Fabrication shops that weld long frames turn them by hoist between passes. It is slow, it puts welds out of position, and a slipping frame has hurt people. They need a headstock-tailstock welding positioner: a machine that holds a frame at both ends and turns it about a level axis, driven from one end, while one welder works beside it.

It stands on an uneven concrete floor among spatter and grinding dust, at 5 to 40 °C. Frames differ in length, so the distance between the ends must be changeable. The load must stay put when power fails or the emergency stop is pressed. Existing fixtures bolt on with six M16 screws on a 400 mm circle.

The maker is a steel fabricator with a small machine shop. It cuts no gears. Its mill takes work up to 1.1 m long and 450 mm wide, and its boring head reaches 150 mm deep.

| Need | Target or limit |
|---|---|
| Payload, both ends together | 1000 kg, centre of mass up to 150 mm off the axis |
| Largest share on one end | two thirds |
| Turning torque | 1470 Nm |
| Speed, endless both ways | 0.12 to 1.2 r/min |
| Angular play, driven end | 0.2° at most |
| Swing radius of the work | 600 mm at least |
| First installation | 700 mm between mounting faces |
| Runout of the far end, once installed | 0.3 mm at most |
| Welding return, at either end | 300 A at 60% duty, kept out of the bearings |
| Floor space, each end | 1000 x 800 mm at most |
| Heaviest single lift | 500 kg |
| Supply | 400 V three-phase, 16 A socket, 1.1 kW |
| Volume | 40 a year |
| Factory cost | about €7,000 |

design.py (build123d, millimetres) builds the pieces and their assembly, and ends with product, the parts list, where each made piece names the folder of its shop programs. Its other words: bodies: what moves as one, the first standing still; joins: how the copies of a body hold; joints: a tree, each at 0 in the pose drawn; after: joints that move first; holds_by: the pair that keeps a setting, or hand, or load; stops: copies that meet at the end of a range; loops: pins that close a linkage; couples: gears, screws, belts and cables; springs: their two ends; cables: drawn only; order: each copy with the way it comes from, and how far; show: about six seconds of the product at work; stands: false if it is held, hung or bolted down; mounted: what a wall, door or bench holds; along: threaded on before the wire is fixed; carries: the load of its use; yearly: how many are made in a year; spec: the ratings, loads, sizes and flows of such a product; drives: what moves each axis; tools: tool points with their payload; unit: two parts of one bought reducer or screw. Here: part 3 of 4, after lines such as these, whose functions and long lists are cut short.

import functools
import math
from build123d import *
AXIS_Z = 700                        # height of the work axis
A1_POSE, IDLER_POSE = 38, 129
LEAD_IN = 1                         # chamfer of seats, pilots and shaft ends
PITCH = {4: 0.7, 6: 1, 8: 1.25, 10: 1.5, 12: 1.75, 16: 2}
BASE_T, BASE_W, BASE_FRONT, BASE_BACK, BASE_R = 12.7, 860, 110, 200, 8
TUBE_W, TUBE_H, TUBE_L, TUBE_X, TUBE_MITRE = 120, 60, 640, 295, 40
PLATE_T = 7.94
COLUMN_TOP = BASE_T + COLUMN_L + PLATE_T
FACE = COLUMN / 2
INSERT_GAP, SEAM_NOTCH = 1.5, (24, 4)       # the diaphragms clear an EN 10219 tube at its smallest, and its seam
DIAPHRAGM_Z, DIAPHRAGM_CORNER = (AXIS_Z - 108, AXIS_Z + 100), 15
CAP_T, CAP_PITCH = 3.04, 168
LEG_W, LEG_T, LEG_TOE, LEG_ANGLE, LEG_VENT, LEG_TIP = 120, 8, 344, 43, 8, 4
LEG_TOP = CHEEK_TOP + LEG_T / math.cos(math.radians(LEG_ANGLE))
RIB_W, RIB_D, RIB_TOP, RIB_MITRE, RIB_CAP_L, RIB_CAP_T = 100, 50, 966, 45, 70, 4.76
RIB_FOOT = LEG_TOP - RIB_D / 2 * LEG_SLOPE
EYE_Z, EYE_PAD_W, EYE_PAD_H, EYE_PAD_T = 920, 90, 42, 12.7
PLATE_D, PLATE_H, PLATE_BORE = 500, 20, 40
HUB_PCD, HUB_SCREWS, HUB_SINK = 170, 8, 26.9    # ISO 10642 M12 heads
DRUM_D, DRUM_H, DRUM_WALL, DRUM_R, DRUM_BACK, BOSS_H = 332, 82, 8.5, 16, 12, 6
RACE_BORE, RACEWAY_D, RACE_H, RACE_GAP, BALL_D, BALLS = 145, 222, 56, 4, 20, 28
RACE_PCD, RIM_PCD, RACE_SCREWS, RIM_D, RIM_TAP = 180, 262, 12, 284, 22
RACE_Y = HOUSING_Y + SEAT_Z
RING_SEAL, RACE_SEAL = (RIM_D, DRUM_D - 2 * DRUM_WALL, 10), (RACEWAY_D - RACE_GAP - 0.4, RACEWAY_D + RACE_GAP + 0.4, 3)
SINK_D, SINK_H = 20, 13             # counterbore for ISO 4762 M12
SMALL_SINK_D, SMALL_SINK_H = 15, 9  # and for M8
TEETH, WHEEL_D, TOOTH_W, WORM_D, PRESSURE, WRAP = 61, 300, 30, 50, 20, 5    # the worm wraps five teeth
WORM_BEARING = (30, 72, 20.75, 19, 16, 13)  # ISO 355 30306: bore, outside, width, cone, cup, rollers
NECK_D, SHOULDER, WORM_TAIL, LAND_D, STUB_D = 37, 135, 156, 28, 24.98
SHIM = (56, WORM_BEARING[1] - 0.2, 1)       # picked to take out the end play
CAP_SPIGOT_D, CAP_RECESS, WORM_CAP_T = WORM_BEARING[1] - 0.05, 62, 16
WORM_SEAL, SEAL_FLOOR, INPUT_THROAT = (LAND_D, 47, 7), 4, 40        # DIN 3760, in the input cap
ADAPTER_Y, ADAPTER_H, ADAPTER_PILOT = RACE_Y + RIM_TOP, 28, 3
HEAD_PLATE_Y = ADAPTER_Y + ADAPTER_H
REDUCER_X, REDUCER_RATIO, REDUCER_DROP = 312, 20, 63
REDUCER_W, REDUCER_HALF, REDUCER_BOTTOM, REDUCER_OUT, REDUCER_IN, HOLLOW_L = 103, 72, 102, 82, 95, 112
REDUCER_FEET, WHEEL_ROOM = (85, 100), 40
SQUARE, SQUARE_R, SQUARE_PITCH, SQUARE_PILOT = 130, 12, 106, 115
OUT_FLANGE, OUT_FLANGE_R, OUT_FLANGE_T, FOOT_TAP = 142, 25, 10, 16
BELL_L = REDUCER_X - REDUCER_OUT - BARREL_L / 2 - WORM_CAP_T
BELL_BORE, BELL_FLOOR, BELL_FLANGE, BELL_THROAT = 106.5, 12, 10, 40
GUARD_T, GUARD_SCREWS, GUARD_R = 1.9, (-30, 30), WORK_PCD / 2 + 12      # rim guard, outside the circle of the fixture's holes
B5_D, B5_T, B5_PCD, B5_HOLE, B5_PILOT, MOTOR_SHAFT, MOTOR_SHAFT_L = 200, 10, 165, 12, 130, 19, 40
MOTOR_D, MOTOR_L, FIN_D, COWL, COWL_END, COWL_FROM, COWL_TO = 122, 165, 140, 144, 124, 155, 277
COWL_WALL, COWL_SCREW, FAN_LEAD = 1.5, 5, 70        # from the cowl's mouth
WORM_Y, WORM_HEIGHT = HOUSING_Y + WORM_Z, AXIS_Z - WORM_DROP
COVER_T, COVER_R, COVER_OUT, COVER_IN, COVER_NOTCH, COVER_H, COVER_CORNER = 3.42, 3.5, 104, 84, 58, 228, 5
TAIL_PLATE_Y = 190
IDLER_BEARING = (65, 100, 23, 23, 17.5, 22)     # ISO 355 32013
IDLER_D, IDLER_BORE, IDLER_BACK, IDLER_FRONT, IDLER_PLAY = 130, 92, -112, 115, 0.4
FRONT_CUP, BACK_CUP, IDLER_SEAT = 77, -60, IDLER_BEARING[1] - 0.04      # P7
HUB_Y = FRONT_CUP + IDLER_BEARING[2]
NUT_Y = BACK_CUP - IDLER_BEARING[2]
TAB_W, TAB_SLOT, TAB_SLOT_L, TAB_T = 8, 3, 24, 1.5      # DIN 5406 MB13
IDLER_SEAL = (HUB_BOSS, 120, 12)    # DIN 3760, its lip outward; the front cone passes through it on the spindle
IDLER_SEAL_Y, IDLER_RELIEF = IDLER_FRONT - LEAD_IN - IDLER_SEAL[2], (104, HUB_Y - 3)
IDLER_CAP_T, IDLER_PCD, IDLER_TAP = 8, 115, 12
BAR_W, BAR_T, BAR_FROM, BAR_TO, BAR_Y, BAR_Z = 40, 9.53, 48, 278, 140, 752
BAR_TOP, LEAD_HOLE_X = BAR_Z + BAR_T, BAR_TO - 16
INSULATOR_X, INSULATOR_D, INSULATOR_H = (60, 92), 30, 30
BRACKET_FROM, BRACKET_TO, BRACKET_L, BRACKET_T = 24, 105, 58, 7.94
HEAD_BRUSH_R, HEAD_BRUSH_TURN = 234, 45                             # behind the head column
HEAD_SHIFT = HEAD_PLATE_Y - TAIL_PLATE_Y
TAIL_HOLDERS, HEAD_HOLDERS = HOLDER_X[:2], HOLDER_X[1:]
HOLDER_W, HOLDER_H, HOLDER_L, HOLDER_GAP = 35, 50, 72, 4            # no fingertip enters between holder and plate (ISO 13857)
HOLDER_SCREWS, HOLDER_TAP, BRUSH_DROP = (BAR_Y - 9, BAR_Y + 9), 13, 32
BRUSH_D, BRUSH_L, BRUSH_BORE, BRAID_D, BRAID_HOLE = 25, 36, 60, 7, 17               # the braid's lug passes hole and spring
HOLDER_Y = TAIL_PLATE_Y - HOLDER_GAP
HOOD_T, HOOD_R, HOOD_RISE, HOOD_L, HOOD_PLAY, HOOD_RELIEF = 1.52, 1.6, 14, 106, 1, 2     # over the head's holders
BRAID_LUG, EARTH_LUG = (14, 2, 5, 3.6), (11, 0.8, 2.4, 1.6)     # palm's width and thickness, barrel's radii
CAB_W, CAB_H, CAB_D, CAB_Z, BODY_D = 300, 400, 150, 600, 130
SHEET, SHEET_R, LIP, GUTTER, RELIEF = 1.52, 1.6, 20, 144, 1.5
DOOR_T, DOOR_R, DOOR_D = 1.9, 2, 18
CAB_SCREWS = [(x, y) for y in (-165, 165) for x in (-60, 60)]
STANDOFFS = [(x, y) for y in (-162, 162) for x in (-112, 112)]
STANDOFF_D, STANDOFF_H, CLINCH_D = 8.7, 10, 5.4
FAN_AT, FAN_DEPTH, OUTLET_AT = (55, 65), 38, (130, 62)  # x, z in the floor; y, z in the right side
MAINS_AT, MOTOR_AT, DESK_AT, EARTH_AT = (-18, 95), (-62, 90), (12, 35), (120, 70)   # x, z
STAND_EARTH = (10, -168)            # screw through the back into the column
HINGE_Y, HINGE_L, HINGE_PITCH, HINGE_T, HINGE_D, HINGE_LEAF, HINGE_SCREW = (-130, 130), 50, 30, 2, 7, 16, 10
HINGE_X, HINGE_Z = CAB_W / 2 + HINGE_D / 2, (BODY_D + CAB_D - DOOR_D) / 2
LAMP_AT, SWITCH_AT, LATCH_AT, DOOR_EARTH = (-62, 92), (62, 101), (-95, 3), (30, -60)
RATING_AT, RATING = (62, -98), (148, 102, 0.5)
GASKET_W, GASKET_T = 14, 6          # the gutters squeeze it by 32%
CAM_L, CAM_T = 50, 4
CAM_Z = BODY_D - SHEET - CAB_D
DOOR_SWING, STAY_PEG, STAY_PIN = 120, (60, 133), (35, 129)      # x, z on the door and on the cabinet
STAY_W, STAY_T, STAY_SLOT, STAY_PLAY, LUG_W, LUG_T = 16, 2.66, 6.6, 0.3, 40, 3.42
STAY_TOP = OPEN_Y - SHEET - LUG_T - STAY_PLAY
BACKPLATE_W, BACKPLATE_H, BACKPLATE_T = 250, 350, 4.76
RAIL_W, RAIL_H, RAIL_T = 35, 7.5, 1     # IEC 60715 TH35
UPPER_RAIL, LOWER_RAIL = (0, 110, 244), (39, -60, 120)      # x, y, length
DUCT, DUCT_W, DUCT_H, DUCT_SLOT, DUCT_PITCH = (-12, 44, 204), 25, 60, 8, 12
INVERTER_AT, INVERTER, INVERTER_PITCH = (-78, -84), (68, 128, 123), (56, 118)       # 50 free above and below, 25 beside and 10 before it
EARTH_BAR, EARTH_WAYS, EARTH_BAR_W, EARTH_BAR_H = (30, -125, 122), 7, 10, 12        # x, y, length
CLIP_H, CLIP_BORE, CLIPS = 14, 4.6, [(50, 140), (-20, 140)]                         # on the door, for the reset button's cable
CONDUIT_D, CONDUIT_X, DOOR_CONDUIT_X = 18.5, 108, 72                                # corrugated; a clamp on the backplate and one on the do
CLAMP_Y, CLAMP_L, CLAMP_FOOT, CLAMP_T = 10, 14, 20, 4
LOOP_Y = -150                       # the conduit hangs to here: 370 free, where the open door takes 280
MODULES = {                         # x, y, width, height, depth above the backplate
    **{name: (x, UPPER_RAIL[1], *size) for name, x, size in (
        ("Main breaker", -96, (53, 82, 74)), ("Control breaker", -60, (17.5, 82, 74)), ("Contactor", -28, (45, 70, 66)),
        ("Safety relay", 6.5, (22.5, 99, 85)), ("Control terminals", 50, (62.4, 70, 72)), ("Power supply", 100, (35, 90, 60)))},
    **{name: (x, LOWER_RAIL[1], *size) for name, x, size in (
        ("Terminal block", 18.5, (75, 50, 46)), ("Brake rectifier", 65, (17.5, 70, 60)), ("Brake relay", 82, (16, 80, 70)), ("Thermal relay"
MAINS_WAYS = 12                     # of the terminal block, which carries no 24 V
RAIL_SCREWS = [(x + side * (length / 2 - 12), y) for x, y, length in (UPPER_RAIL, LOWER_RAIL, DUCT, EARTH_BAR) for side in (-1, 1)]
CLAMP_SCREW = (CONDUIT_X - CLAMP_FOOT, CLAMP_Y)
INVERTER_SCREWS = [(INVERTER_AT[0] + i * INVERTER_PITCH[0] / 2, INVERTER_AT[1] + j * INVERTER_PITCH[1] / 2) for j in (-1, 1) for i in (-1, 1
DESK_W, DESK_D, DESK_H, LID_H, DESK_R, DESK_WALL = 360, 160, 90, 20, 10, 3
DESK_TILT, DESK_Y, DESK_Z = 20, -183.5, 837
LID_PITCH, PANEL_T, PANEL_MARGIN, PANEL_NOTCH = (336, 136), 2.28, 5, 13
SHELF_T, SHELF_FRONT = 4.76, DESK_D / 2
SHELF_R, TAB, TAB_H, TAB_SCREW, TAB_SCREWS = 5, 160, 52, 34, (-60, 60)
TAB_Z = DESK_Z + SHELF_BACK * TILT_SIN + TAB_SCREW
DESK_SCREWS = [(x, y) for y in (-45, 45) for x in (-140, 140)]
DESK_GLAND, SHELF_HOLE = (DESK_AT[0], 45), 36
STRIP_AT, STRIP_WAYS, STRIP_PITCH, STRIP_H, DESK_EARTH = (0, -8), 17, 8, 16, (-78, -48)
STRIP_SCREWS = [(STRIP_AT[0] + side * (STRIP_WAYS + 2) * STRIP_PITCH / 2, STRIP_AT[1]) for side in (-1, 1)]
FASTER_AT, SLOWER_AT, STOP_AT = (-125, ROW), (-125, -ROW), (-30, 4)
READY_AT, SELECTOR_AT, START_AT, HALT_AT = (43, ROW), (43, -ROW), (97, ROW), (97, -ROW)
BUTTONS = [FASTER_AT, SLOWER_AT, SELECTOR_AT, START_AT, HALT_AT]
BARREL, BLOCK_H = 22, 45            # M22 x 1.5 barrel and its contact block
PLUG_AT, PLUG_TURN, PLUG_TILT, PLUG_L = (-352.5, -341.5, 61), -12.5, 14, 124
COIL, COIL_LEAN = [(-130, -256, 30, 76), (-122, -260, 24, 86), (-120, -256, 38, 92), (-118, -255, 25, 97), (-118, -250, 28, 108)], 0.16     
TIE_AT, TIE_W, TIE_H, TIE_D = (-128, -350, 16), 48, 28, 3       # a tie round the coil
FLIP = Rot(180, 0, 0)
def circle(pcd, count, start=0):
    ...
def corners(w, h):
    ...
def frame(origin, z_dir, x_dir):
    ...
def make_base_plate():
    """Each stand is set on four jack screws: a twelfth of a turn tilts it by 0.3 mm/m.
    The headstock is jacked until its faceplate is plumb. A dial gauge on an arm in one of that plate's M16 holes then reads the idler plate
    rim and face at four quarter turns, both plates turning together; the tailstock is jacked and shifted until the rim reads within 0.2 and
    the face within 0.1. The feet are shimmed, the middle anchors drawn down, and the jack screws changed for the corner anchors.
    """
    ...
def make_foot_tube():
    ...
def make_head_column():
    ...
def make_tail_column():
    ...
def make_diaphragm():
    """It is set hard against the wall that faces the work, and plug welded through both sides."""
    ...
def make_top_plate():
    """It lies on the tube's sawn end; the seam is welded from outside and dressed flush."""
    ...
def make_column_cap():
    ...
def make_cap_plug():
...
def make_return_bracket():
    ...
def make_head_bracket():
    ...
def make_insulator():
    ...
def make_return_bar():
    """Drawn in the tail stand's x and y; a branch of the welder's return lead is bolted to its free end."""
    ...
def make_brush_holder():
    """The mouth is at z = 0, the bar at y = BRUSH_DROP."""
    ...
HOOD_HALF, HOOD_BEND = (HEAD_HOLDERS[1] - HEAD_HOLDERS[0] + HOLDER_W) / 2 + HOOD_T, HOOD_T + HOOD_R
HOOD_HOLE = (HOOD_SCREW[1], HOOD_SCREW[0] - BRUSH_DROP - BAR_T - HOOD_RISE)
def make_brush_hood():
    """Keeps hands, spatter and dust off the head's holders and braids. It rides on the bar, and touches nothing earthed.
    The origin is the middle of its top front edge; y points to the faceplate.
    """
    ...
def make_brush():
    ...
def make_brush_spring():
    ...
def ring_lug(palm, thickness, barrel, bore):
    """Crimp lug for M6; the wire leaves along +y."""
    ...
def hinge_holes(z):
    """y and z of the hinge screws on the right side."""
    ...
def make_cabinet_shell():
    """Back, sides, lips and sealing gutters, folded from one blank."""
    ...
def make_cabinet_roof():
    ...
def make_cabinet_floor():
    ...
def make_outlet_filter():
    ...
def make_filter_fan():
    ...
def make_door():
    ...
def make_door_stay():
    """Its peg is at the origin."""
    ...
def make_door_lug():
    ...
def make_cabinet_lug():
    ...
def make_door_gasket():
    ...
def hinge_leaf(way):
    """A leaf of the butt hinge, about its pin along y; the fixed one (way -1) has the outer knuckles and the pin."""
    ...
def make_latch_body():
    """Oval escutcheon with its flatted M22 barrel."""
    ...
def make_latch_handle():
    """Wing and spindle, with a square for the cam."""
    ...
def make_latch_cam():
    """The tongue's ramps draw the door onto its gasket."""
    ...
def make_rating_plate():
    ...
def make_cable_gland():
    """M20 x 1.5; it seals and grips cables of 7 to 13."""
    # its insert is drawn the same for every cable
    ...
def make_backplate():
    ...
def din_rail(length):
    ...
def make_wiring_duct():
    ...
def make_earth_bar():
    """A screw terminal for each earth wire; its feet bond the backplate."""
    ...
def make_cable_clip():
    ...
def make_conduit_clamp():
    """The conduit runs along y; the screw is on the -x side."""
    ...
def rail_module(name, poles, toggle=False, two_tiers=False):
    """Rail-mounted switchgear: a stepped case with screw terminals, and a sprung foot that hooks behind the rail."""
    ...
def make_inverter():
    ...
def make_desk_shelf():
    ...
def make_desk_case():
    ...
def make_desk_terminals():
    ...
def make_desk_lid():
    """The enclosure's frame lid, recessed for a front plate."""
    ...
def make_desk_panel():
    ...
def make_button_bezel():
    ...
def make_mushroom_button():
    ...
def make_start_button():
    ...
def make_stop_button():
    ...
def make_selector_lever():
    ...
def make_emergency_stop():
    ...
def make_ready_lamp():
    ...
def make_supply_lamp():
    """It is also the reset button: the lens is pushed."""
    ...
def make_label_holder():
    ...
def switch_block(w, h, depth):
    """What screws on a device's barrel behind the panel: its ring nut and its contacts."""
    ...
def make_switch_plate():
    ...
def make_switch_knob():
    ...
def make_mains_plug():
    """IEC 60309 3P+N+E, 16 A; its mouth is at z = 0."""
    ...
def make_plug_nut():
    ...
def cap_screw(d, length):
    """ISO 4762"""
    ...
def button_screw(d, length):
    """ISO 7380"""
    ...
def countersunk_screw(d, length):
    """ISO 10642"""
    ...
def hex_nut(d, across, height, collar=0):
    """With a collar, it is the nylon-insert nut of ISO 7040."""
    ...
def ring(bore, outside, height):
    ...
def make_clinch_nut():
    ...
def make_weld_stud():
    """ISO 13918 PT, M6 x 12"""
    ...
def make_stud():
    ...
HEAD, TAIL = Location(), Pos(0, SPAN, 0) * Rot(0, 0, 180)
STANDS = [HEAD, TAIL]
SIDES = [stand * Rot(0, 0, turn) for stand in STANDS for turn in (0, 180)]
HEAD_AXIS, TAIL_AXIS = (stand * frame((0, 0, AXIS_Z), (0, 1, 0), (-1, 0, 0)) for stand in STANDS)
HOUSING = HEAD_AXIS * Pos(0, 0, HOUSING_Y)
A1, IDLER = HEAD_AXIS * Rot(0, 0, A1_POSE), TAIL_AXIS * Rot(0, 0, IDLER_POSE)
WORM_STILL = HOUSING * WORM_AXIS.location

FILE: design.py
WORM = WORM_STILL * Rot(0, 0, -TEETH * A1_POSE % 360)
INPUT_CAP, WORM_CAP = (HOUSING * end for end in BARREL_ENDS)
BELL = INPUT_CAP * Pos(0, 0, WORM_CAP_T)
REDUCER = Pos(-REDUCER_X, WORM_Y, WORM_HEIGHT)
QUILL = REDUCER * INPUT_AXIS.location
MOTOR = QUILL * Pos(0, 0, REDUCER_IN)
COVER = REDUCER * Pos(0, 0, REDUCER_HALF)
IDLER_CAP = TAIL_AXIS * Pos(0, 0, IDLER_BACK) * FLIP
HEAD_RETURN = HEAD * Pos(0, HEAD_SHIFT, AXIS_Z) * Rot(0, HEAD_BRUSH_TURN, 0) * Pos(-sum(HEAD_HOLDERS) / 2, 0, HEAD_BRUSH_R + BRUSH_DROP - BAR_Z)
RETURNS = [TAIL, HEAD_RETURN]
BRUSHES = [(place, x) for place, pair in zip(RETURNS, (TAIL_HOLDERS, HEAD_HOLDERS)) for x in pair]
HOLDERS = [place * frame((x, HOLDER_Y, BAR_Z - BRUSH_DROP), (0, 1, 0), (-1, 0, 0)) for place, x in BRUSHES]
HOOD = HEAD_RETURN * Pos(sum(HEAD_HOLDERS) / 2, HOLDER_Y, BAR_TOP + HOOD_RISE)
INSULATORS = [*[TAIL * Pos(x, BAR_Y, BAR_TOP) for x in INSULATOR_X], *[HEAD_RETURN * Pos(x, BAR_Y, BAR_Z) * FLIP for x in INSULATOR_X]]     # z runs from bar to bracket
CABINET = frame((0, -FACE, CAB_Z), (0, -1, 0), (1, 0, 0))
DOOR = CABINET * Pos(0, 0, CAB_D)
BACKPLATE = CABINET * Pos(0, 0, STANDOFF_H + BACKPLATE_T)
RIGHT = Plane.YZ.location
HINGE_HOLES = [CABINET * RIGHT * Pos(y, z, CAB_W / 2) for way in (-1, 1) for y, z in hinge_holes(HINGE_Z + way * HINGE_SCREW)]
*GLANDS, SCREEN_GLAND = (CABINET * Pos(x, way * CAB_H / 2, z) * Rot(-90 * way, 0, 0) for (x, z), way in ((MAINS_AT, -1), (DESK_AT, 1), (MOTOR_AT, -1)))
LATCH = DOOR * Pos(*LATCH_AT)
DOOR_CLAMP = DOOR * Pos(DOOR_CONDUIT_X, CLAMP_Y, -DOOR_T) * FLIP
PEG, PIN = (CABINET * Pos(x, STAY_TOP, z) * Rot(90, 0, 0) for x, z in (STAY_PEG, STAY_PIN))     # at the stay's upper face, z downward
STAY = PEG * Rot(0, 0, math.degrees(math.atan2(STAY_PIN[1] - STAY_PEG[1], STAY_PIN[0] - STAY_PEG[0])))
DESK = Pos(0, DESK_Y, DESK_Z) * Rot(DESK_TILT, 0, 0)
PANEL = DESK * Pos(0, 0, DESK_H)
STUDS = [CABINET * Pos(EARTH_AT[0], -CAB_H / 2, EARTH_AT[1]) * Rot(-90, 0, 0), *(place * Rot(0, 180, 0) for place in (DOOR * Pos(*DOOR_EARTH), PANEL * Pos(*DESK_EARTH)))]
STUD_SHEETS = list(zip(STUDS, (SHEET, DOOR_T, PANEL_T)))
PLUG = Pos(*PLUG_AT) * Rot(0, 0, PLUG_TURN) * Rot(0, PLUG_TILT, 0) * frame((0, 0, 0), (1, 0, 0), (0, 0, 1))


def module_at(name):
    return BACKPLATE * Pos(*MODULES[name][:2])


if __name__ == "__main__":
    base_plate, foot_tube, diaphragm, top_plate, column_cap, cap_plug = make_base_plate(), make_foot_tube(), make_diaphragm(), make_top_plate(), make_column_cap(), make_cap_plug()
    leg_cheek, leg_cap, side_rib, rib_cap, eye_pad, eye_bolt, back_gusset = make_leg_cheek(), make_leg_cap(), make_side_rib(), make_rib_cap(), make_eye_pad(), make_eye_bolt(), make_back_gusset()
    faceplate, nipple, insulator, holder, brush, spring = make_faceplate(), make_grease_nipple(), make_insulator(), make_brush_holder(), make_brush(), make_brush_spring()
    braid_lug, earth_lug, shim, flange_nut = ring_lug(*BRAID_LUG), ring_lug(*EARTH_LUG), ring(*SHIM), hex_nut(10, 16, 8.4, 3)
    worm_cone, worm_cup, idler_cone, idler_cup = bearing_cone(WORM_BEARING), bearing_cup(WORM_BEARING), bearing_cone(IDLER_BEARING), bearing_cup(IDLER_BEARING)
    gland, gland_nut, clinch_nut, stud, earth_nut = make_cable_gland(), hex_nut(20, 26, 6), make_clinch_nut(), make_stud(), hex_nut(6, 10, 5.2)
    fixed_leaf, door_leaf, standoff = hinge_leaf(-1), hinge_leaf(1), ring(6, STANDOFF_D, STANDOFF_H)
    bezel, mushroom, clip = make_button_bezel(), make_mushroom_button(), make_cable_clip()
    contact_block, ring_nut = switch_block(30, 40, BLOCK_H), hex_nut(BARREL, 26, 8)
    m12x80, m12x30, m12x35, m10x35, m10x20 = cap_screw(12, 80), cap_screw(12, 30), countersunk_screw(12, 35), cap_screw(10, 35), cap_screw(10, 20)
    m8x25, m8x20, m8x16, m8x10, shelf_screw = cap_screw(8, 25), cap_screw(8, 20), cap_screw(8, 16), button_screw(8, 10), button_screw(8, 16)
    m6x25, m6x20, m6x16, m6x12, m6x10 = cap_screw(6, 25), cap_screw(6, 20), cap_screw(6, 16), button_screw(6, 12), cap_screw(6, 10)
    m4x10, m4x8, m4x6 = cap_screw(4, 10), button_screw(4, 8), button_screw(4, 6)
    conduit_clamp, return_bar = make_conduit_clamp(), make_return_bar()
    worm_bearings = [Pos(0, 0, SHOULDER), FLIP * Pos(0, 0, SHOULDER)]
    idler_bearings = [Pos(0, 0, HUB_Y) * FLIP, Pos(0, 0, NUT_Y)]
    eye = frame((FACE + RIB_D, 0, EYE_Z), (1, 0, 0), (0, 1, 0))
    nipples = [HOUSING * NIPPLE_AT, WORM_CAP * Pos(0, 0, WORM_CAP_T), IDLER_CAP * Pos(0, 0, IDLER_CAP_T), HOUSING * RACE_NIPPLE_AT, INPUT_CAP * INPUT_NIPPLE_AT]
    plates = [A1 * Pos(0, 0, HEAD_PLATE_Y), IDLER * Pos(0, 0, TAIL_PLATE_Y)]

    assembly = Compound(children=[
        *[stand * base_plate for stand in STANDS],  # Base plate
        *[side * Pos(TUBE_X, 0, BASE_T + TUBE_H / 2) * foot_tube for side in SIDES],  # Foot tube
        HEAD * Pos(0, 0, BASE_T) * make_head_column(),  # Head column-1
        TAIL * Pos(0, 0, BASE_T) * make_tail_column(),  # Tail column-1
        *[stand * Pos(0, INSERT_GAP, z) * diaphragm for stand in STANDS for z in DIAPHRAGM_Z],  # Diaphragm
        *[stand * Pos(0, 0, COLUMN_TOP - PLATE_T) * top_plate for stand in STANDS],  # Top plate
        *[side * Pos(0, y, 0) * Rot(90, 0, 0) * leg_cheek for side in SIDES for y in (PLATE_T - LEG_W / 2, LEG_W / 2)],  # Leg cheek
        *[side * Pos(FACE, 0, LEG_TOP) * Rot(0, LEG_ANGLE, 0) * leg_cap for side in SIDES],  # Leg cap
        *[side * Pos(FACE + RIB_D / 2, 0, RIB_FOOT) * side_rib for side in SIDES],  # Side rib
        *[side * Pos(FACE + RIB_D / 2, 0, RIB_TOP) * Rot(0, RIB_MITRE, 0) * rib_cap for side in SIDES],  # Rib cap
        *[side * eye * eye_pad for side in SIDES],  # Eye pad
        *[stand * frame((BASE_T / 2, -FACE, BASE_T), (-1, 0, 0), (0, -1, 0)) * back_gusset for stand in STANDS],  # Back gusset
        *[side * eye * Pos(0, 0, EYE_PAD_T) * eye_bolt for side in SIDES],  # Eye bolt
        *[stand * Pos(0, 0, COLUMN_TOP) * column_cap for stand in STANDS],  # Column cap
        *[stand * Pos(0, 0, COLUMN_TOP + CAP_T) * cap_plug for stand in STANDS],  # Cap plug
        *[stand * Pos(x, y, COLUMN_TOP + CAP_T) * m6x10 for stand in STANDS for x, y in corners(CAP_PITCH, CAP_PITCH)],  # Column cap screw

        HEAD_AXIS * Pos(0, 0, FACE) * make_drive_pad(),  # Drive pad-1
        HEAD_AXIS * Pos(*DOWEL_AT, FACE) * make_drive_dowel(),  # Drive dowel-1
        HOUSING * make_gear_housing(),  # Gear housing-1
        HEAD_AXIS * Pos(0, 0, RACE_Y) * make_inner_race(),  # Inner race-1
        A1 * Pos(0, 0, RACE_Y) * make_toothed_race(),  # Toothed race-1
        *[HEAD_AXIS * Pos(x, y, RACE_Y + RACE_H - SINK_H) * m12x80 for x, y in RACE_HOLES],  # Race screw
        *[HOUSING * Pos(x, y, SMALL_SINK_H) * FLIP * m8x25 for x, y in TIE_HOLES],  # Tie screw
        HOUSING * Pos(0, 0, DRUM_H - LEAD_IN - RING_SEAL[2]) * lip_seal(RING_SEAL),  # Ring seal-1
        HEAD_AXIS * Pos(0, 0, RACE_Y + RACE_H - 2 * RACE_SEAL[2]) * ring(*RACE_SEAL),  # Race seal-1
        HOUSING * DRAIN_AT * make_drain_plug(),  # Drain plug-1
        WORM * make_worm(),  # Worm-1
        *[WORM * place * worm_cone for place in worm_bearings],  # Worm cone
        *[WORM_STILL * place * worm_cup for place in worm_bearings],  # Worm cup
        *[WORM_STILL * place * Pos(0, 0, WORM_BEARING[2]) * shim for place in worm_bearings],  # Worm shim
        WORM_CAP * make_worm_cap(),  # Worm cap-1
        INPUT_CAP * make_input_cap(),  # Input cap-1
        *[end * Pos(x, y, WORM_CAP_T - SMALL_SINK_H) * m8x20 for end in (INPUT_CAP, WORM_CAP) for x, y in CAP_HOLES],  # Cap screw
        INPUT_CAP * Pos(0, 0, SEAL_FLOOR) * lip_seal(WORM_SEAL),  # Worm seal-1
        BELL * make_reducer_bell(),  # Reducer bell-1
        BELL * GUARD_AT * make_rim_guard(),  # Rim guard-1
        *[BELL * GUARD_AT * Pos(x, 0, GUARD_T) * m4x8 for x in GUARD_SCREWS],  # Guard screw
        *[BELL * Pos(x, y, BELL_FLOOR) * m8x25 for x, y in BELL_HOLES],  # Barrel screw
        WORM * KEY_AT * make_worm_key(),  # Worm key-1
        REDUCER * make_reducer_case(),  # Reducer case-1
        WORM * Pos(0, 0, REDUCER_X) * make_reducer_wheel(),  # Reducer wheel-1
        QUILL * make_reducer_worm(),  # Reducer worm-1
        *[BELL * Pos(x, y, BELL_L - BELL_FLANGE) * FLIP * m10x35 for x, y in corners(SQUARE_PITCH, SQUARE_PITCH)],  # Flange screw
        *[BELL * Pos(x, y, BELL_L + OUT_FLANGE_T) * flange_nut for x, y in corners(SQUARE_PITCH, SQUARE_PITCH)],  # Flange nut
        MOTOR * make_motor_stator(),  # Motor stator-1

        MOTOR * make_motor_rotor(),  # Motor rotor-1
        MOTOR * Pos(0, 0, MOTOR_L) * make_motor_brake(),  # Motor brake-1
        MOTOR * Pos(0, 0, COWL_FROM) * make_fan_cowl(),  # Fan cowl-1
        MOTOR * Pos(0, 0, COWL_TO - COWL_WALL) * make_cooling_fan(),  # Cooling fan-1
        *[MOTOR * Pos(0, 0, COWL_FROM) * seat * Pos(0, 0, COWL_WALL) * m4x6 for seat in COWL_SEATS],  # Cowl screw
        *[MOTOR * Pos(x, y, B5_T) * m10x20 for x, y in B5_HOLES],  # Motor screw
        COVER * make_drive_cover(),  # Drive cover-1
        *[COVER * Pos(x, y, COVER_T) * m8x16 for x, y in corners(*REDUCER_FEET)],  # Cover screw
        A1 * Pos(0, 0, ADAPTER_Y) * make_faceplate_adapter(),  # Faceplate adapter-1
        A1 * Pos(0, 0, ADAPTER_Y) * make_v_ring(),  # V-ring-1
        *[A1 * Pos(x, y, HEAD_PLATE_Y - SINK_H) * m12x30 for x, y in circle(RIM_PCD, RACE_SCREWS, 15)],  # Adapter screw
        *[place * faceplate for place in plates],  # Faceplate
        *[place * Pos(x, y, PLATE_H) * m12x35 for place in plates for x, y in circle(HUB_PCD, HUB_SCREWS)],  # Faceplate screw
        *[place * nipple for place in nipples],  # Grease nipple

        TAIL_AXIS * make_idler_housing(),  # Idler housing-1
        *[IDLER * place * idler_cone for place in idler_bearings],  # Idler cone
        *[TAIL_AXIS * place * idler_cup for place in idler_bearings],  # Idler cup
        TAIL_AXIS * Pos(0, 0, IDLER_SEAL_Y + IDLER_SEAL[2]) * FLIP * lip_seal(IDLER_SEAL),  # Idler seal-1
        IDLER * make_idler_spindle(),  # Idler spindle-1
        IDLER * Pos(0, 0, BACK_CUP) * make_idler_spacer(),  # Idler spacer-1
        IDLER * Pos(0, 0, HUB_Y) * make_idler_hub(),  # Idler hub-1
        IDLER * Pos(0, 0, NUT_Y) * FLIP * make_tab_washer(),  # Tab washer-1
        IDLER * Pos(0, 0, NUT_Y - TAB_T) * FLIP * make_lock_nut(),  # Lock nut-1
        IDLER_CAP * make_idler_cap(),  # Idler cap-1
        *[IDLER_CAP * Pos(x, y, IDLER_CAP_T) * m6x16 for x, y in IDLER_HOLES],  # Idler cap screw

        TAIL * Pos(0, 0, BAR_TOP + INSULATOR_H) * make_return_bracket(),  # Return bracket-1
        HEAD_RETURN * Pos(0, 0, BAR_Z - INSULATOR_H - BRACKET_T) * make_head_bracket(),  # Head bracket-1
        *[place * insulator for place in INSULATORS],  # Insulator
        *[place * Pos(0, 0, BAR_Z) * return_bar for place in RETURNS],  # Return bar
        *[place * Pos(0, 0, -BAR_T) * FLIP * m8x20 for place in INSULATORS],  # Bar screw
        *[place * Pos(0, 0, INSULATOR_H + BRACKET_T) * m8x16 for place in INSULATORS],  # Insulator screw
        *[place * holder for place in HOLDERS],  # Brush holder
        *[place * Pos(0, 0, -BRUSH_BORE) * spring for place in HOLDERS],  # Brush spring
        *[place * Pos(0, 0, HOLDER_GAP) * brush for place in HOLDERS],  # Brush
        *[place * Pos(x, HOLDER_SCREWS[0], BAR_TOP) * Rot(0, 0, 180) * braid_lug for place, x in BRUSHES],  # Braid lug
        *[place * Pos(x, y, BAR_TOP + BRAID_LUG[1] * (y < BAR_Y)) * m6x20 for place, x in BRUSHES for y in HOLDER_SCREWS],  # Holder screw
        HOOD * make_brush_hood(),  # Brush hood-1
        *[HOOD * Pos(side * HOOD_HALF, *HOOD_HOLE) * Rot(0, side * 90, 0) * m6x10 for side in (-1, 1)],  # Hood screw

        CABINET * make_cabinet_shell(),  # Cabinet shell-1
        CABINET * make_cabinet_roof(),  # Cabinet roof-1
        CABINET * Rot(0, 0, 180) * make_cabinet_floor(),  # Cabinet floor-1
        *[CABINET * Pos(x, y, SHEET) * m8x10 for x, y in CAB_SCREWS],  # Cabinet screw
        *[CABINET * Pos(x, y) * standoff for x, y in STANDOFFS],  # Standoff
        *[place * gland for place in (*GLANDS, DESK * Pos(*DESK_GLAND, DESK_WALL))],  # Cable gland
        *[place * Pos(0, 0, -SHEET) * FLIP * gland_nut for place in GLANDS],  # Gland nut
        DESK * Pos(*DESK_GLAND) * FLIP * gland_nut,  # Gland nut-3
        *[place * gland for place in (SCREEN_GLAND, MOTOR * MOTOR_GLAND.location)],  # Screen gland
        SCREEN_GLAND * Pos(0, 0, -SHEET) * FLIP * gland_nut,  # Screen nut-1
        *[place * stud for place in STUDS],  # Earth stud
        *[place * Pos(0, 0, t) * earth_lug for place, t in STUD_SHEETS],  # Earth lug
        *[place * Pos(0, 0, t + EARTH_LUG[1]) * earth_nut for place, t in STUD_SHEETS],  # Earth nut
        CABINET * Pos(*STAND_EARTH, SHEET) * Rot(0, 0, -90) * earth_lug,  # Earth lug-4
        CABINET * Pos(*STAND_EARTH, SHEET + EARTH_LUG[1]) * m6x12,  # Earth screw-1
        BACKPLATE * Pos(0, 0, -BACKPLATE_T) * make_backplate(),  # Backplate-1
        *[BACKPLATE * Pos(x, y) * m6x12 for x, y in STANDOFFS],  # Backplate screw
        BACKPLATE * Pos(*UPPER_RAIL[:2]) * din_rail(UPPER_RAIL[2]),  # Upper rail-1
        BACKPLATE * Pos(*LOWER_RAIL[:2]) * din_rail(LOWER_RAIL[2]),  # Lower rail-1
        BACKPLATE * Pos(*DUCT[:2]) * make_wiring_duct(),  # Wiring duct-1
        BACKPLATE * Pos(*EARTH_BAR[:2]) * make_earth_bar(),  # Earth bar-1
        *[place * conduit_clamp for place in (BACKPLATE * Pos(CONDUIT_X, CLAMP_Y), DOOR_CLAMP)],  # Conduit clamp
        BACKPLATE * Pos(*CLAMP_SCREW, CLAMP_T) * m6x12,  # Backplate screw-5
        BACKPLATE * Pos(*INVERTER_AT) * make_inverter(),  # Inverter-1
        *[BACKPLATE * Pos(x, y, RAIL_T) * m4x6 for x, y in RAIL_SCREWS],  # Small screw
        *[BACKPLATE * Pos(x, y, 3) * m4x8 for x, y in INVERTER_SCREWS],  # Case screw
        module_at("Main breaker") * rail_module("Main breaker", 3, toggle=True),  # Main breaker-1
        module_at("Control breaker") * rail_module("Control breaker", 1, toggle=True),  # Control breaker-1
        module_at("Safety relay") * rail_module("Safety relay", 4, two_tiers=True),  # Safety relay-1
        module_at("Control terminals") * rail_module("Control terminals", 12, two_tiers=True),  # Control terminals-1
        module_at("Contactor") * rail_module("Contactor", 5),  # Contactor-1
        module_at("Power supply") * rail_module("Power supply", 4),  # Power supply-1
        module_at("Brake relay") * rail_module("Brake relay", 2),  # Brake relay-1
        module_at("Thermal relay") * rail_module("Thermal relay", 1),  # Thermal relay-1
        module_at("Brake rectifier") * rail_module("Brake rectifier", 3),  # Brake rectifier-1
        module_at("Terminal block") * rail_module("Terminal block", MAINS_WAYS),  # Terminal block-1
        CABINET * Pos(FAN_AT[0], -CAB_H / 2, FAN_AT[1]) * Rot(90, 0, 0) * make_filter_fan(),  # Filter fan-1
        CABINET * RIGHT * Pos(*OUTLET_AT, CAB_W / 2) * make_outlet_filter(),  # Outlet filter-1

        DOOR * make_door(),  # Door-1
        DOOR * Pos(0, 0, -DOOR_T - GASKET_T) * make_door_gasket(),  # Door gasket-1
        *[CABINET * Pos(HINGE_X, y, HINGE_Z) * fixed_leaf for y in HINGE_Y],  # Fixed leaf
        *[CABINET * Pos(HINGE_X, y, HINGE_Z) * door_leaf for y in HINGE_Y],  # Door leaf
        *[place * Pos(0, 0, -t) * FLIP * clinch_nut for place, t in zip(HINGE_HOLES, 4 * [SHEET] + 4 * [DOOR_T])],  # Clinch nut
        *[place * Pos(0, 0, HINGE_T) * m4x6 for place in HINGE_HOLES],  # Small screw
        PIN * Pos(0, 0, -STAY_PLAY - LUG_T) * make_cabinet_lug(),  # Cabinet lug-1
        PEG * Pos(0, 0, STAY_T + STAY_PLAY) * make_door_lug(),  # Door lug-1
        STAY * make_door_stay(),  # Door stay-1
        *[place * stud for place in (PIN * Pos(0, 0, -STAY_PLAY - LUG_T), PEG)],  # Stay stud
        PIN * Pos(0, 0, STAY_T + STAY_PLAY) * hex_nut(6, 10, 5.2, 1.8),  # Stay nut-1
        LATCH * make_latch_body(),  # Latch body-1
        LATCH * make_latch_handle(),  # Latch handle-1
        LATCH * Pos(0, 0, -DOOR_T) * FLIP * hex_nut(BARREL, 27, 5),  # Latch nut-1
        LATCH * Pos(0, 0, CAM_Z) * make_latch_cam(),  # Latch cam-1
        LATCH * Pos(0, 0, CAM_Z - CAM_T) * FLIP * ring(4.3, 12, 1),  # Cam washer-1
        LATCH * Pos(0, 0, CAM_Z - CAM_T - 1) * FLIP * m4x10,  # Cam screw-1
        DOOR * Pos(*RATING_AT) * make_rating_plate(),  # Rating plate-1
        DOOR * Pos(*LAMP_AT) * make_label_holder(),  # Label holder-1
        DOOR * Pos(*LAMP_AT, 1) * make_supply_lamp(),  # Supply lamp-1
        DOOR * Pos(*LAMP_AT, -DOOR_T) * FLIP * ring_nut,  # Ring nut-1
        DOOR * Pos(*SWITCH_AT) * make_switch_plate(),  # Switch plate-1
        DOOR * Pos(*SWITCH_AT, 8) * make_switch_knob(),  # Switch knob-1
        DOOR * Pos(*SWITCH_AT, -DOOR_T) * switch_block(44, 44, 58),  # Main switch-1
        *[DOOR * Pos(*at, -DOOR_T) * FLIP * clip for at in CLIPS],  # Cable clip
        DOOR_CLAMP * Pos(-CLAMP_FOOT, 0) * make_weld_stud(),  # Clamp stud-1
        DOOR_CLAMP * Pos(-CLAMP_FOOT, 0, CLAMP_T) * earth_nut,  # Clamp nut-1

        DESK * make_desk_shelf(),  # Desk shelf-1
        *[frame((x, -FACE - SHELF_T, TAB_Z), (0, -1, 0), (1, 0, 0)) * shelf_screw for x in TAB_SCREWS],  # Shelf screw
        DESK * make_desk_case(),  # Desk case-1
        *[DESK * Pos(x, y, DESK_WALL) * m4x8 for x, y in DESK_SCREWS],  # Case screw
        DESK * Pos(*STRIP_AT, DESK_WALL) * make_desk_terminals(),  # Desk terminals-1
        *[DESK * Pos(x, y, DESK_WALL + 3) * m4x10 for x, y in STRIP_SCREWS],  # Strip screw
        PANEL * Pos(0, 0, -LID_H) * make_desk_lid(),  # Desk lid-1
        *[PANEL * Pos(x, y, -8) * m6x25 for x, y in corners(*LID_PITCH)],  # Lid screw
        PANEL * Pos(0, 0, -PANEL_T) * make_desk_panel(),  # Desk panel-1
        *[PANEL * Pos(*at) * bezel for at in BUTTONS],  # Button bezel
        *[PANEL * Pos(*at) * mushroom for at in (FASTER_AT, SLOWER_AT)],  # Speed button
        PANEL * Pos(*SELECTOR_AT) * make_selector_lever(),  # Direction selector-1
        PANEL * Pos(*START_AT) * make_start_button(),  # Start button-1
        PANEL * Pos(*HALT_AT) * make_stop_button(),  # Stop button-1
        PANEL * Pos(*STOP_AT) * make_emergency_stop(),  # Emergency stop-1
        PANEL * Pos(*READY_AT) * make_ready_lamp(),  # Ready lamp-1
        *[PANEL * Pos(*at, -PANEL_T) * contact_block for at in BUTTONS],  # Contact block
        *[PANEL * Pos(*at, -PANEL_T) * FLIP * ring_nut for at in (STOP_AT, READY_AT)],  # Ring nut
        PLUG * make_mains_plug(),  # Mains plug-1
        PLUG * make_plug_nut(),  # Plug nut-1
    ])


# ---------------------------------------------------------------- the product

def point(place, *at):
    return [round(v, 2) for v in (place * Pos(*at)).position]


def way(place, *along):
    return [round(v, 4) for v in ((place * Pos(*along)).position - place.position).normalized()]


def copies(name, first, last=None):
    return [f"{name}-{k}" for k in (range(first, last + 1) if last else range(1, first + 1))]


def made(name, material, finish):
    return {name: {"folder": name.lower().replace(" ", "_"), "material": material, "finish": finish}}


def bought(name, what, finish, material, grams, threads=()):
    return {name: {"bought": what, "finish": finish, "material": material, "grams": grams, **({"threads": list(threads)} if threads else {})}}


def thread(d, depth, place=Location(), male=False, pitch=None):
    """A thread that runs from the place's origin down its z."""
    return {"male": male, "d": d, "pitch": pitch or PITCH[d], "from": point(place, 0, 0, 0), "to": point(place, 0, 0, -depth)}


def put(names, side=(0, 0, 1), travel=60, **more):
    return {"put": [names] if isinstance(names, str) else names, "from": list(side), "travel": travel, **more}


def group(name, steps, side, travel):
    return [{"group": name, "steps": steps}, put("@" + name, side, travel)]


def wire(d, finish, place, path, radii=None, on_door=None):
    """A cable along straight runs with round bends; radii gives the bends that are wider, by their point, and on_door the bend that ends on the door."""
    path = [Vector(p) for p in path]
    runs = [(b - a).normalized() for a, b in zip(path, path[1:])]
    stops = [(path[0], runs[0], 0)]
    for k, (p, a, b) in enumerate(zip(path[1:], runs, runs[1:]), 1):
        back = (radii or {}).get(k, 3.1 * d) * math.tan(math.radians(a.get_angle(b)) / 2)
        stops += [(p - a * back, a, k - 1), (p + b * back, b, k)]
    stops.append((path[-1], runs[-1], len(runs)))
    stops = [s for s, before in zip(stops, [None, *stops]) if not before or (s[0] - before[0]).length > 0.5]
    return {"d": d, "finish": finish, "through": [["door" if on_door and k >= on_door else "frame", point(place, *p), way(place, *a)] for p, a, k in stops]}


def terminal(name, x, z):
    """Where a wire meets a device on the side that faces the duct."""
    _, y, _, h = (*INVERTER_AT, *INVERTER[:2]) if name == "Inverter" else MODULES[name][:4]
    return x, y + math.copysign(h / 2, DUCT[1] - y), z


def ducted(finish, start, x0, end, x1, z, d=3):
    bends = [(x0, DUCT[1], z), (x1, DUCT[1], z)] if x0 != x1 else []
    return wire(d, finish, BACKPLATE, [terminal(start, x0, z), *bends, terminal(end, x1, z)])


def linked(finish, start, x0, end, x1, y, z):
    """A short link outside the duct, between two devices on one rail; it runs at y, over or under them."""
    ends = [(x, MODULES[name][1] + math.copysign(MODULES[name][3] / 2, y - MODULES[name][1]), z) for name, x in ((start, x0), (end, x1))]
    return wire(3, finish, BACKPLATE, [ends[0], (x0, y, z), (x1, y, z), ends[1]])


def mains_way(number):
    """The x of that way of the terminal block."""
    x, _, width = MODULES["Terminal block"][:3]
    return x + (number - (MAINS_WAYS + 1) / 2) * width / MAINS_WAYS


def earthed(way_number, side, *path):
    """The start of an earth wire: from its own screw of the earth bar, upward (side 1) or downward (-1) to the first point's y."""
    x, (y, z) = EARTH_BAR[0] + (way_number - (EARTH_WAYS + 1) / 2) * DUCT_PITCH, path[0]
    return [(x, EARTH_BAR[1] + side * EARTH_BAR_W / 2, IN_BAR), (x, y, z), *path[1:]]


def to_door(d, finish, across, inward, down_from, up_to, before=(), after=()):
    """Down from the backplate, round the conduit's hanging loop and up the door; across and inward are its place in the conduit."""
    x0, x1, low, high, bottom = CONDUIT_X + across, DOOR_CONDUIT_X + across, CLIP_H + inward, ON_DOOR - CLIP_H - inward, LOOP_Y + inward
    path = [*before, *[(x0, y, low) for y in (down_from, CLAMP_Y, bottom)], *[(x1, y, high) for y in (bottom, CLAMP_Y, up_to)], *after]
    loop = dict.fromkeys((len(before) + 2, len(before) + 3), math.hypot(x1 - x0, high - low) / 2)
    return wire(d, finish, BACKPLATE, path, loop, max(loop))


def desk_wires():
    """Two cores from each device, four from the emergency stop, and the panel's earth, to the terminal strip."""
    under, lug = DESK_H - PANEL_T - BLOCK_H, DESK_H - PANEL_T - EARTH_LUG[2]
    pairs = [*[(x, y + math.copysign(14, y)) for x, y in BUTTONS], READY_AT, *[(STOP_AT[0], STOP_AT[1] + channel) for channel in (-4, 4)]]
    starts = [("blue plastic", [(x + side * 6, y, under)]) for x, y in pairs for side in (-1, 1)]
    starts.append(("green plastic", [(DESK_EARTH[0], DESK_EARTH[1] + ahead, lug) for ahead in (12, 70)]))
    cores = []
    for k, (finish, path) in enumerate(sorted(starts, key=lambda start: start[1][0])):
        end, level = (STRIP_AT[0] + (k - (STRIP_WAYS - 1) / 2) * STRIP_PITCH, STRIP_AT[1] - 5), 27 + 3 * (k % 4)
        cores.append(wire(2, finish, DESK, [*path, (*path[-1][:2], level), (*end, level), (*end, DESK_WALL + STRIP_H)]))
    return cores


def mains_cable():
    """From the terminals through the gland to the floor, round the coil and into the plug."""
    x, y, floor = MAINS_AT[0], -FACE - MAINS_AT[1], CAB_Z - CAB_H / 2
    inside = point(BACKPLATE, x + 10, LOWER_RAIL[1] - MODULES["Terminal block"][3] / 2, 28)
    stops = [(inside, (0, 0, -1)), ((x, y, floor + 10), (0, 0, -1)), ((x, y, floor - 40), (0, 0, -1)), ((x - 3, y - 3, 250), (0.06, -0.06, -1)),
             ((5, -224, 125), (0.1, -0.45, -1)), ((-18, -287, 58), (-0.55, -0.65, -0.5)), ((-90, -334, 28), (-1, -0.2, -0.15))]
    for x, y, z, r in COIL:
        for c, s in circle(2, 6, -60)[::-1]:
            stops.append(((x + r * c, y + r * s, z + COIL_LEAN * r * s), (s, -c, -COIL_LEAN * c)))
    stops += [((-160, -368, 20), (-1, -0.1, 0.1)), *[(point(PLUG, 0, 0, z), way(PLUG, 0, 0, -1)) for z in (PLUG_L, PLUG_L - 15)]]
    return {"d": 12, "finish": "black rubber", "through": [["frame", [round(v, 1) for v in p], [round(v, 3) for v in a]] for p, a in stops]}


def coil_tie():
    turns = [(0, 1), (1, 1), (1, -1), (-1, -1), (-1, 1), (0, 1)]
    return wire(TIE_D, "black plastic", Pos(*TIE_AT), [(0, i * TIE_W / 2, j * TIE_H / 2) for i, j in turns])


def motor_cable():
    x, y, gland = MOTOR_AT[0], -FACE - MOTOR_AT[1], MOTOR * MOTOR_GLAND.location
    side, ahead, high = point(gland, 0, 0, 68)
    stops = [((x, y, CAB_Z + INVERTER_AT[1] - INVERTER[1] / 2), (0, 0, -1)), ((x, y, CAB_Z - CAB_H / 2 - 28), (0, 0, -1)), ((-150, -165, 304), (-1, 0.3, -0.05)),
             ((-226, -125, 360), (-0.2, 0.4, 1)), ((side, ahead, high - 75), (0.15, 0, 1)), ((side, ahead, high - 40), (0, 0, 1)),
             (point(gland, 0, 0, 28), (-1, 0, 0)), (point(gland, 0, 0, -24), (-1, 0, 0))]
    return {"d": 9.5, "finish": "black rubber", "through": [["frame", list(p), list(a)] for p, a in stops]}


def desk_cable():
    (x, z), y, end = DESK_AT, DESK_GLAND[1], STRIP_AT[1] + 3
    stops = [(point(BACKPLATE, x + 16, UPPER_RAIL[1] + MODULES["Control terminals"][3] / 2, z - ON_PLATE), UP), *[(point(GLANDS[1], 0, 0, up), UP) for up in (-10, 25)],
             *[(point(DESK, x, *at), way(DESK, 0, *along)) for at, along in (((y, -7), (0, 1)), ((y, 32), (0, 1)), (((y + end) / 2, 57), (-1, 0)),
                                                                             ((end, 32), (0, -1)), ((end, DESK_WALL + STRIP_H), (0, -1)))]]
    return {"d": 8, "finish": "grey plastic", "through": [["frame", p, list(a)] for p, a in stops]}


def braid(place, x):
    """From the brush through its spring and the holder's back, up to the lug on the bar."""
    low, high, back = BAR_Z - BRUSH_DROP, BAR_TOP + BRAID_LUG[2], HOLDER_SCREWS[0] - 46
    return wire(BRAID_D, "copper", place, [(x, TAIL_PLATE_Y - BRUSH_L, low), (x, back, low), (x, back, high), (x, HOLDER_SCREWS[0] - 12, high)])


def brush_gear(k):
    """The steps that build the return bar k at the bench, and screw it to its insulators."""
    place, pair = RETURNS[k - 1], (2 * k - 1, 2 * k)
    top, under, mouth = way(place, 0, 0, 1), way(place, 0, 0, -1), way(place, 0, 1, 0)
    return [*group(f"return {k}", [put(f"Return bar-{k}"), put(copies("Brush holder", *pair), under), put(copies("Braid lug", *pair), top),
                                   put(copies("Holder screw", 4 * k - 3, 4 * k), top), put(copies("Brush spring", *pair), mouth, 70), put(copies("Brush", *pair), mouth)], mouth, 140),
            put(copies("Bar screw", *pair), way(INSULATORS[pair[0]], 0, 0, -1), 25)]


def bare_column(k, name, seat):
    """The steps that weld column k with its plates, ribs and the seat of the axis; it is machined so, before it goes on its base."""
    pair = (2 * k - 1, 2 * k)
    return group(name.lower(), [put(f"{name}-1"), put(f"Diaphragm-{pair[0]}", UP, 450), put(f"Diaphragm-{pair[1]}", UP, 250), put(f"Top plate-{k}"),
                                put(copies("Side rib", *pair), UP, 760), put(copies("Rib cap", *pair), UP, 80),
                                *[put(f"Eye pad-{n}", way(SIDES[n - 1], 1, 0, 0)) for n in pair], seat], UP, 100)


S355, DC01, C45 = "structural steel S355", "steel DC01", "steel C45"
BLACK, SLATE, STEEL, DARK, GREY = "#202020 paint", "#303644 paint", "steel", "blackened steel", "light grey plastic"
WELDED = ["Base plate", "Foot tube", "Head column", "Tail column", "Diaphragm", "Top plate", "Leg cheek", "Leg cap", "Side rib", "Rib cap", "Eye pad",
          "Back gusset", "Drive pad", "Idler housing", "Return bracket", "Head bracket"]
SLEWING = "enclosed slewing drive 9 inch, worm gearbox 61:1 with ground hourglass worm, four-point ball race 222, shaft seals, 2200 Nm, backlash 0.1 degree"
GEARBOX = "worm gearbox size 63, 20:1, hollow shaft 25, output flange, tapped feet, IEC 80 B5 input"
BRAKE_MOTOR = "induction motor 400 V 0.75 kW 1410 r/min IEC 80 B5 with 8 Nm spring brake and thermal switch"
BLOWER = "forced cooling unit for an IEC 80 motor, fan 230 V 18 W"
HINGE, TURN_LOCK, ENCLOSURE, CEE = "butt hinge 50 x 32", "quarter-turn wing latch with detent", "enclosure 360 x 160 x 90 with frame lid", "mains plug IEC 60309 3P+N+E 400 V 16 A"
OPERATOR = "rotary switch head 48 x 48"
M22 = dict(d=BARREL, depth=14, pitch=1.5)
# the screws of drive, faceplates and latch are set with medium thread locker, which is not listed as glue
SCREWS = {"Column cap screw": "ISO4762 M6x10", "Race screw": "ISO4762 M12x80", "Barrel screw": "ISO4762 M8x25", "Flange screw": "ISO4762 M10x35",
          "Flange nut": "ISO7040 M10", "Motor screw": "ISO4762 M10x20", "Cover screw": "ISO4762 M8x16", "Adapter screw": "ISO4762 M12x30",
          "Faceplate screw": "ISO10642 M12x35", "Idler cap screw": "ISO4762 M6x16", "Insulator screw": "ISO4762 M8x16", "Bar screw": "ISO4762 M8x20",
          "Holder screw": "ISO4762 M6x20", "Hood screw": "ISO4762 M6x10", "Guard screw": "ISO7380 M4x8", "Cabinet screw": "ISO7380 M8x10", "Shelf screw": "ISO7380 M8x16", "Backplate screw": "ISO7380 M6x12",
          "Case screw": "ISO7380 M4x8", "Small screw": "ISO7380 M4x6", "Cowl screw": "ISO7380 M4x6", "Cam screw": "ISO4762 M4x10", "Strip screw": "ISO4762 M4x10",
          "Lid screw": "ISO4762 M6x25", "Standoff": "STANDOFF M6x10", "Earth stud": "STUD M6x16", "Earth nut": "ISO4032 M6", "Earth screw": "ISO7380 M6x12",
          "Clinch nut": "CLINCH M4", "Stay stud": "STUD M6x16", "Stay nut": "ISO7040 M6", "Clamp nut": "ISO4032 M6"}

pieces = {name: {"bought": what, "finish": DARK} for name, what in SCREWS.items()}
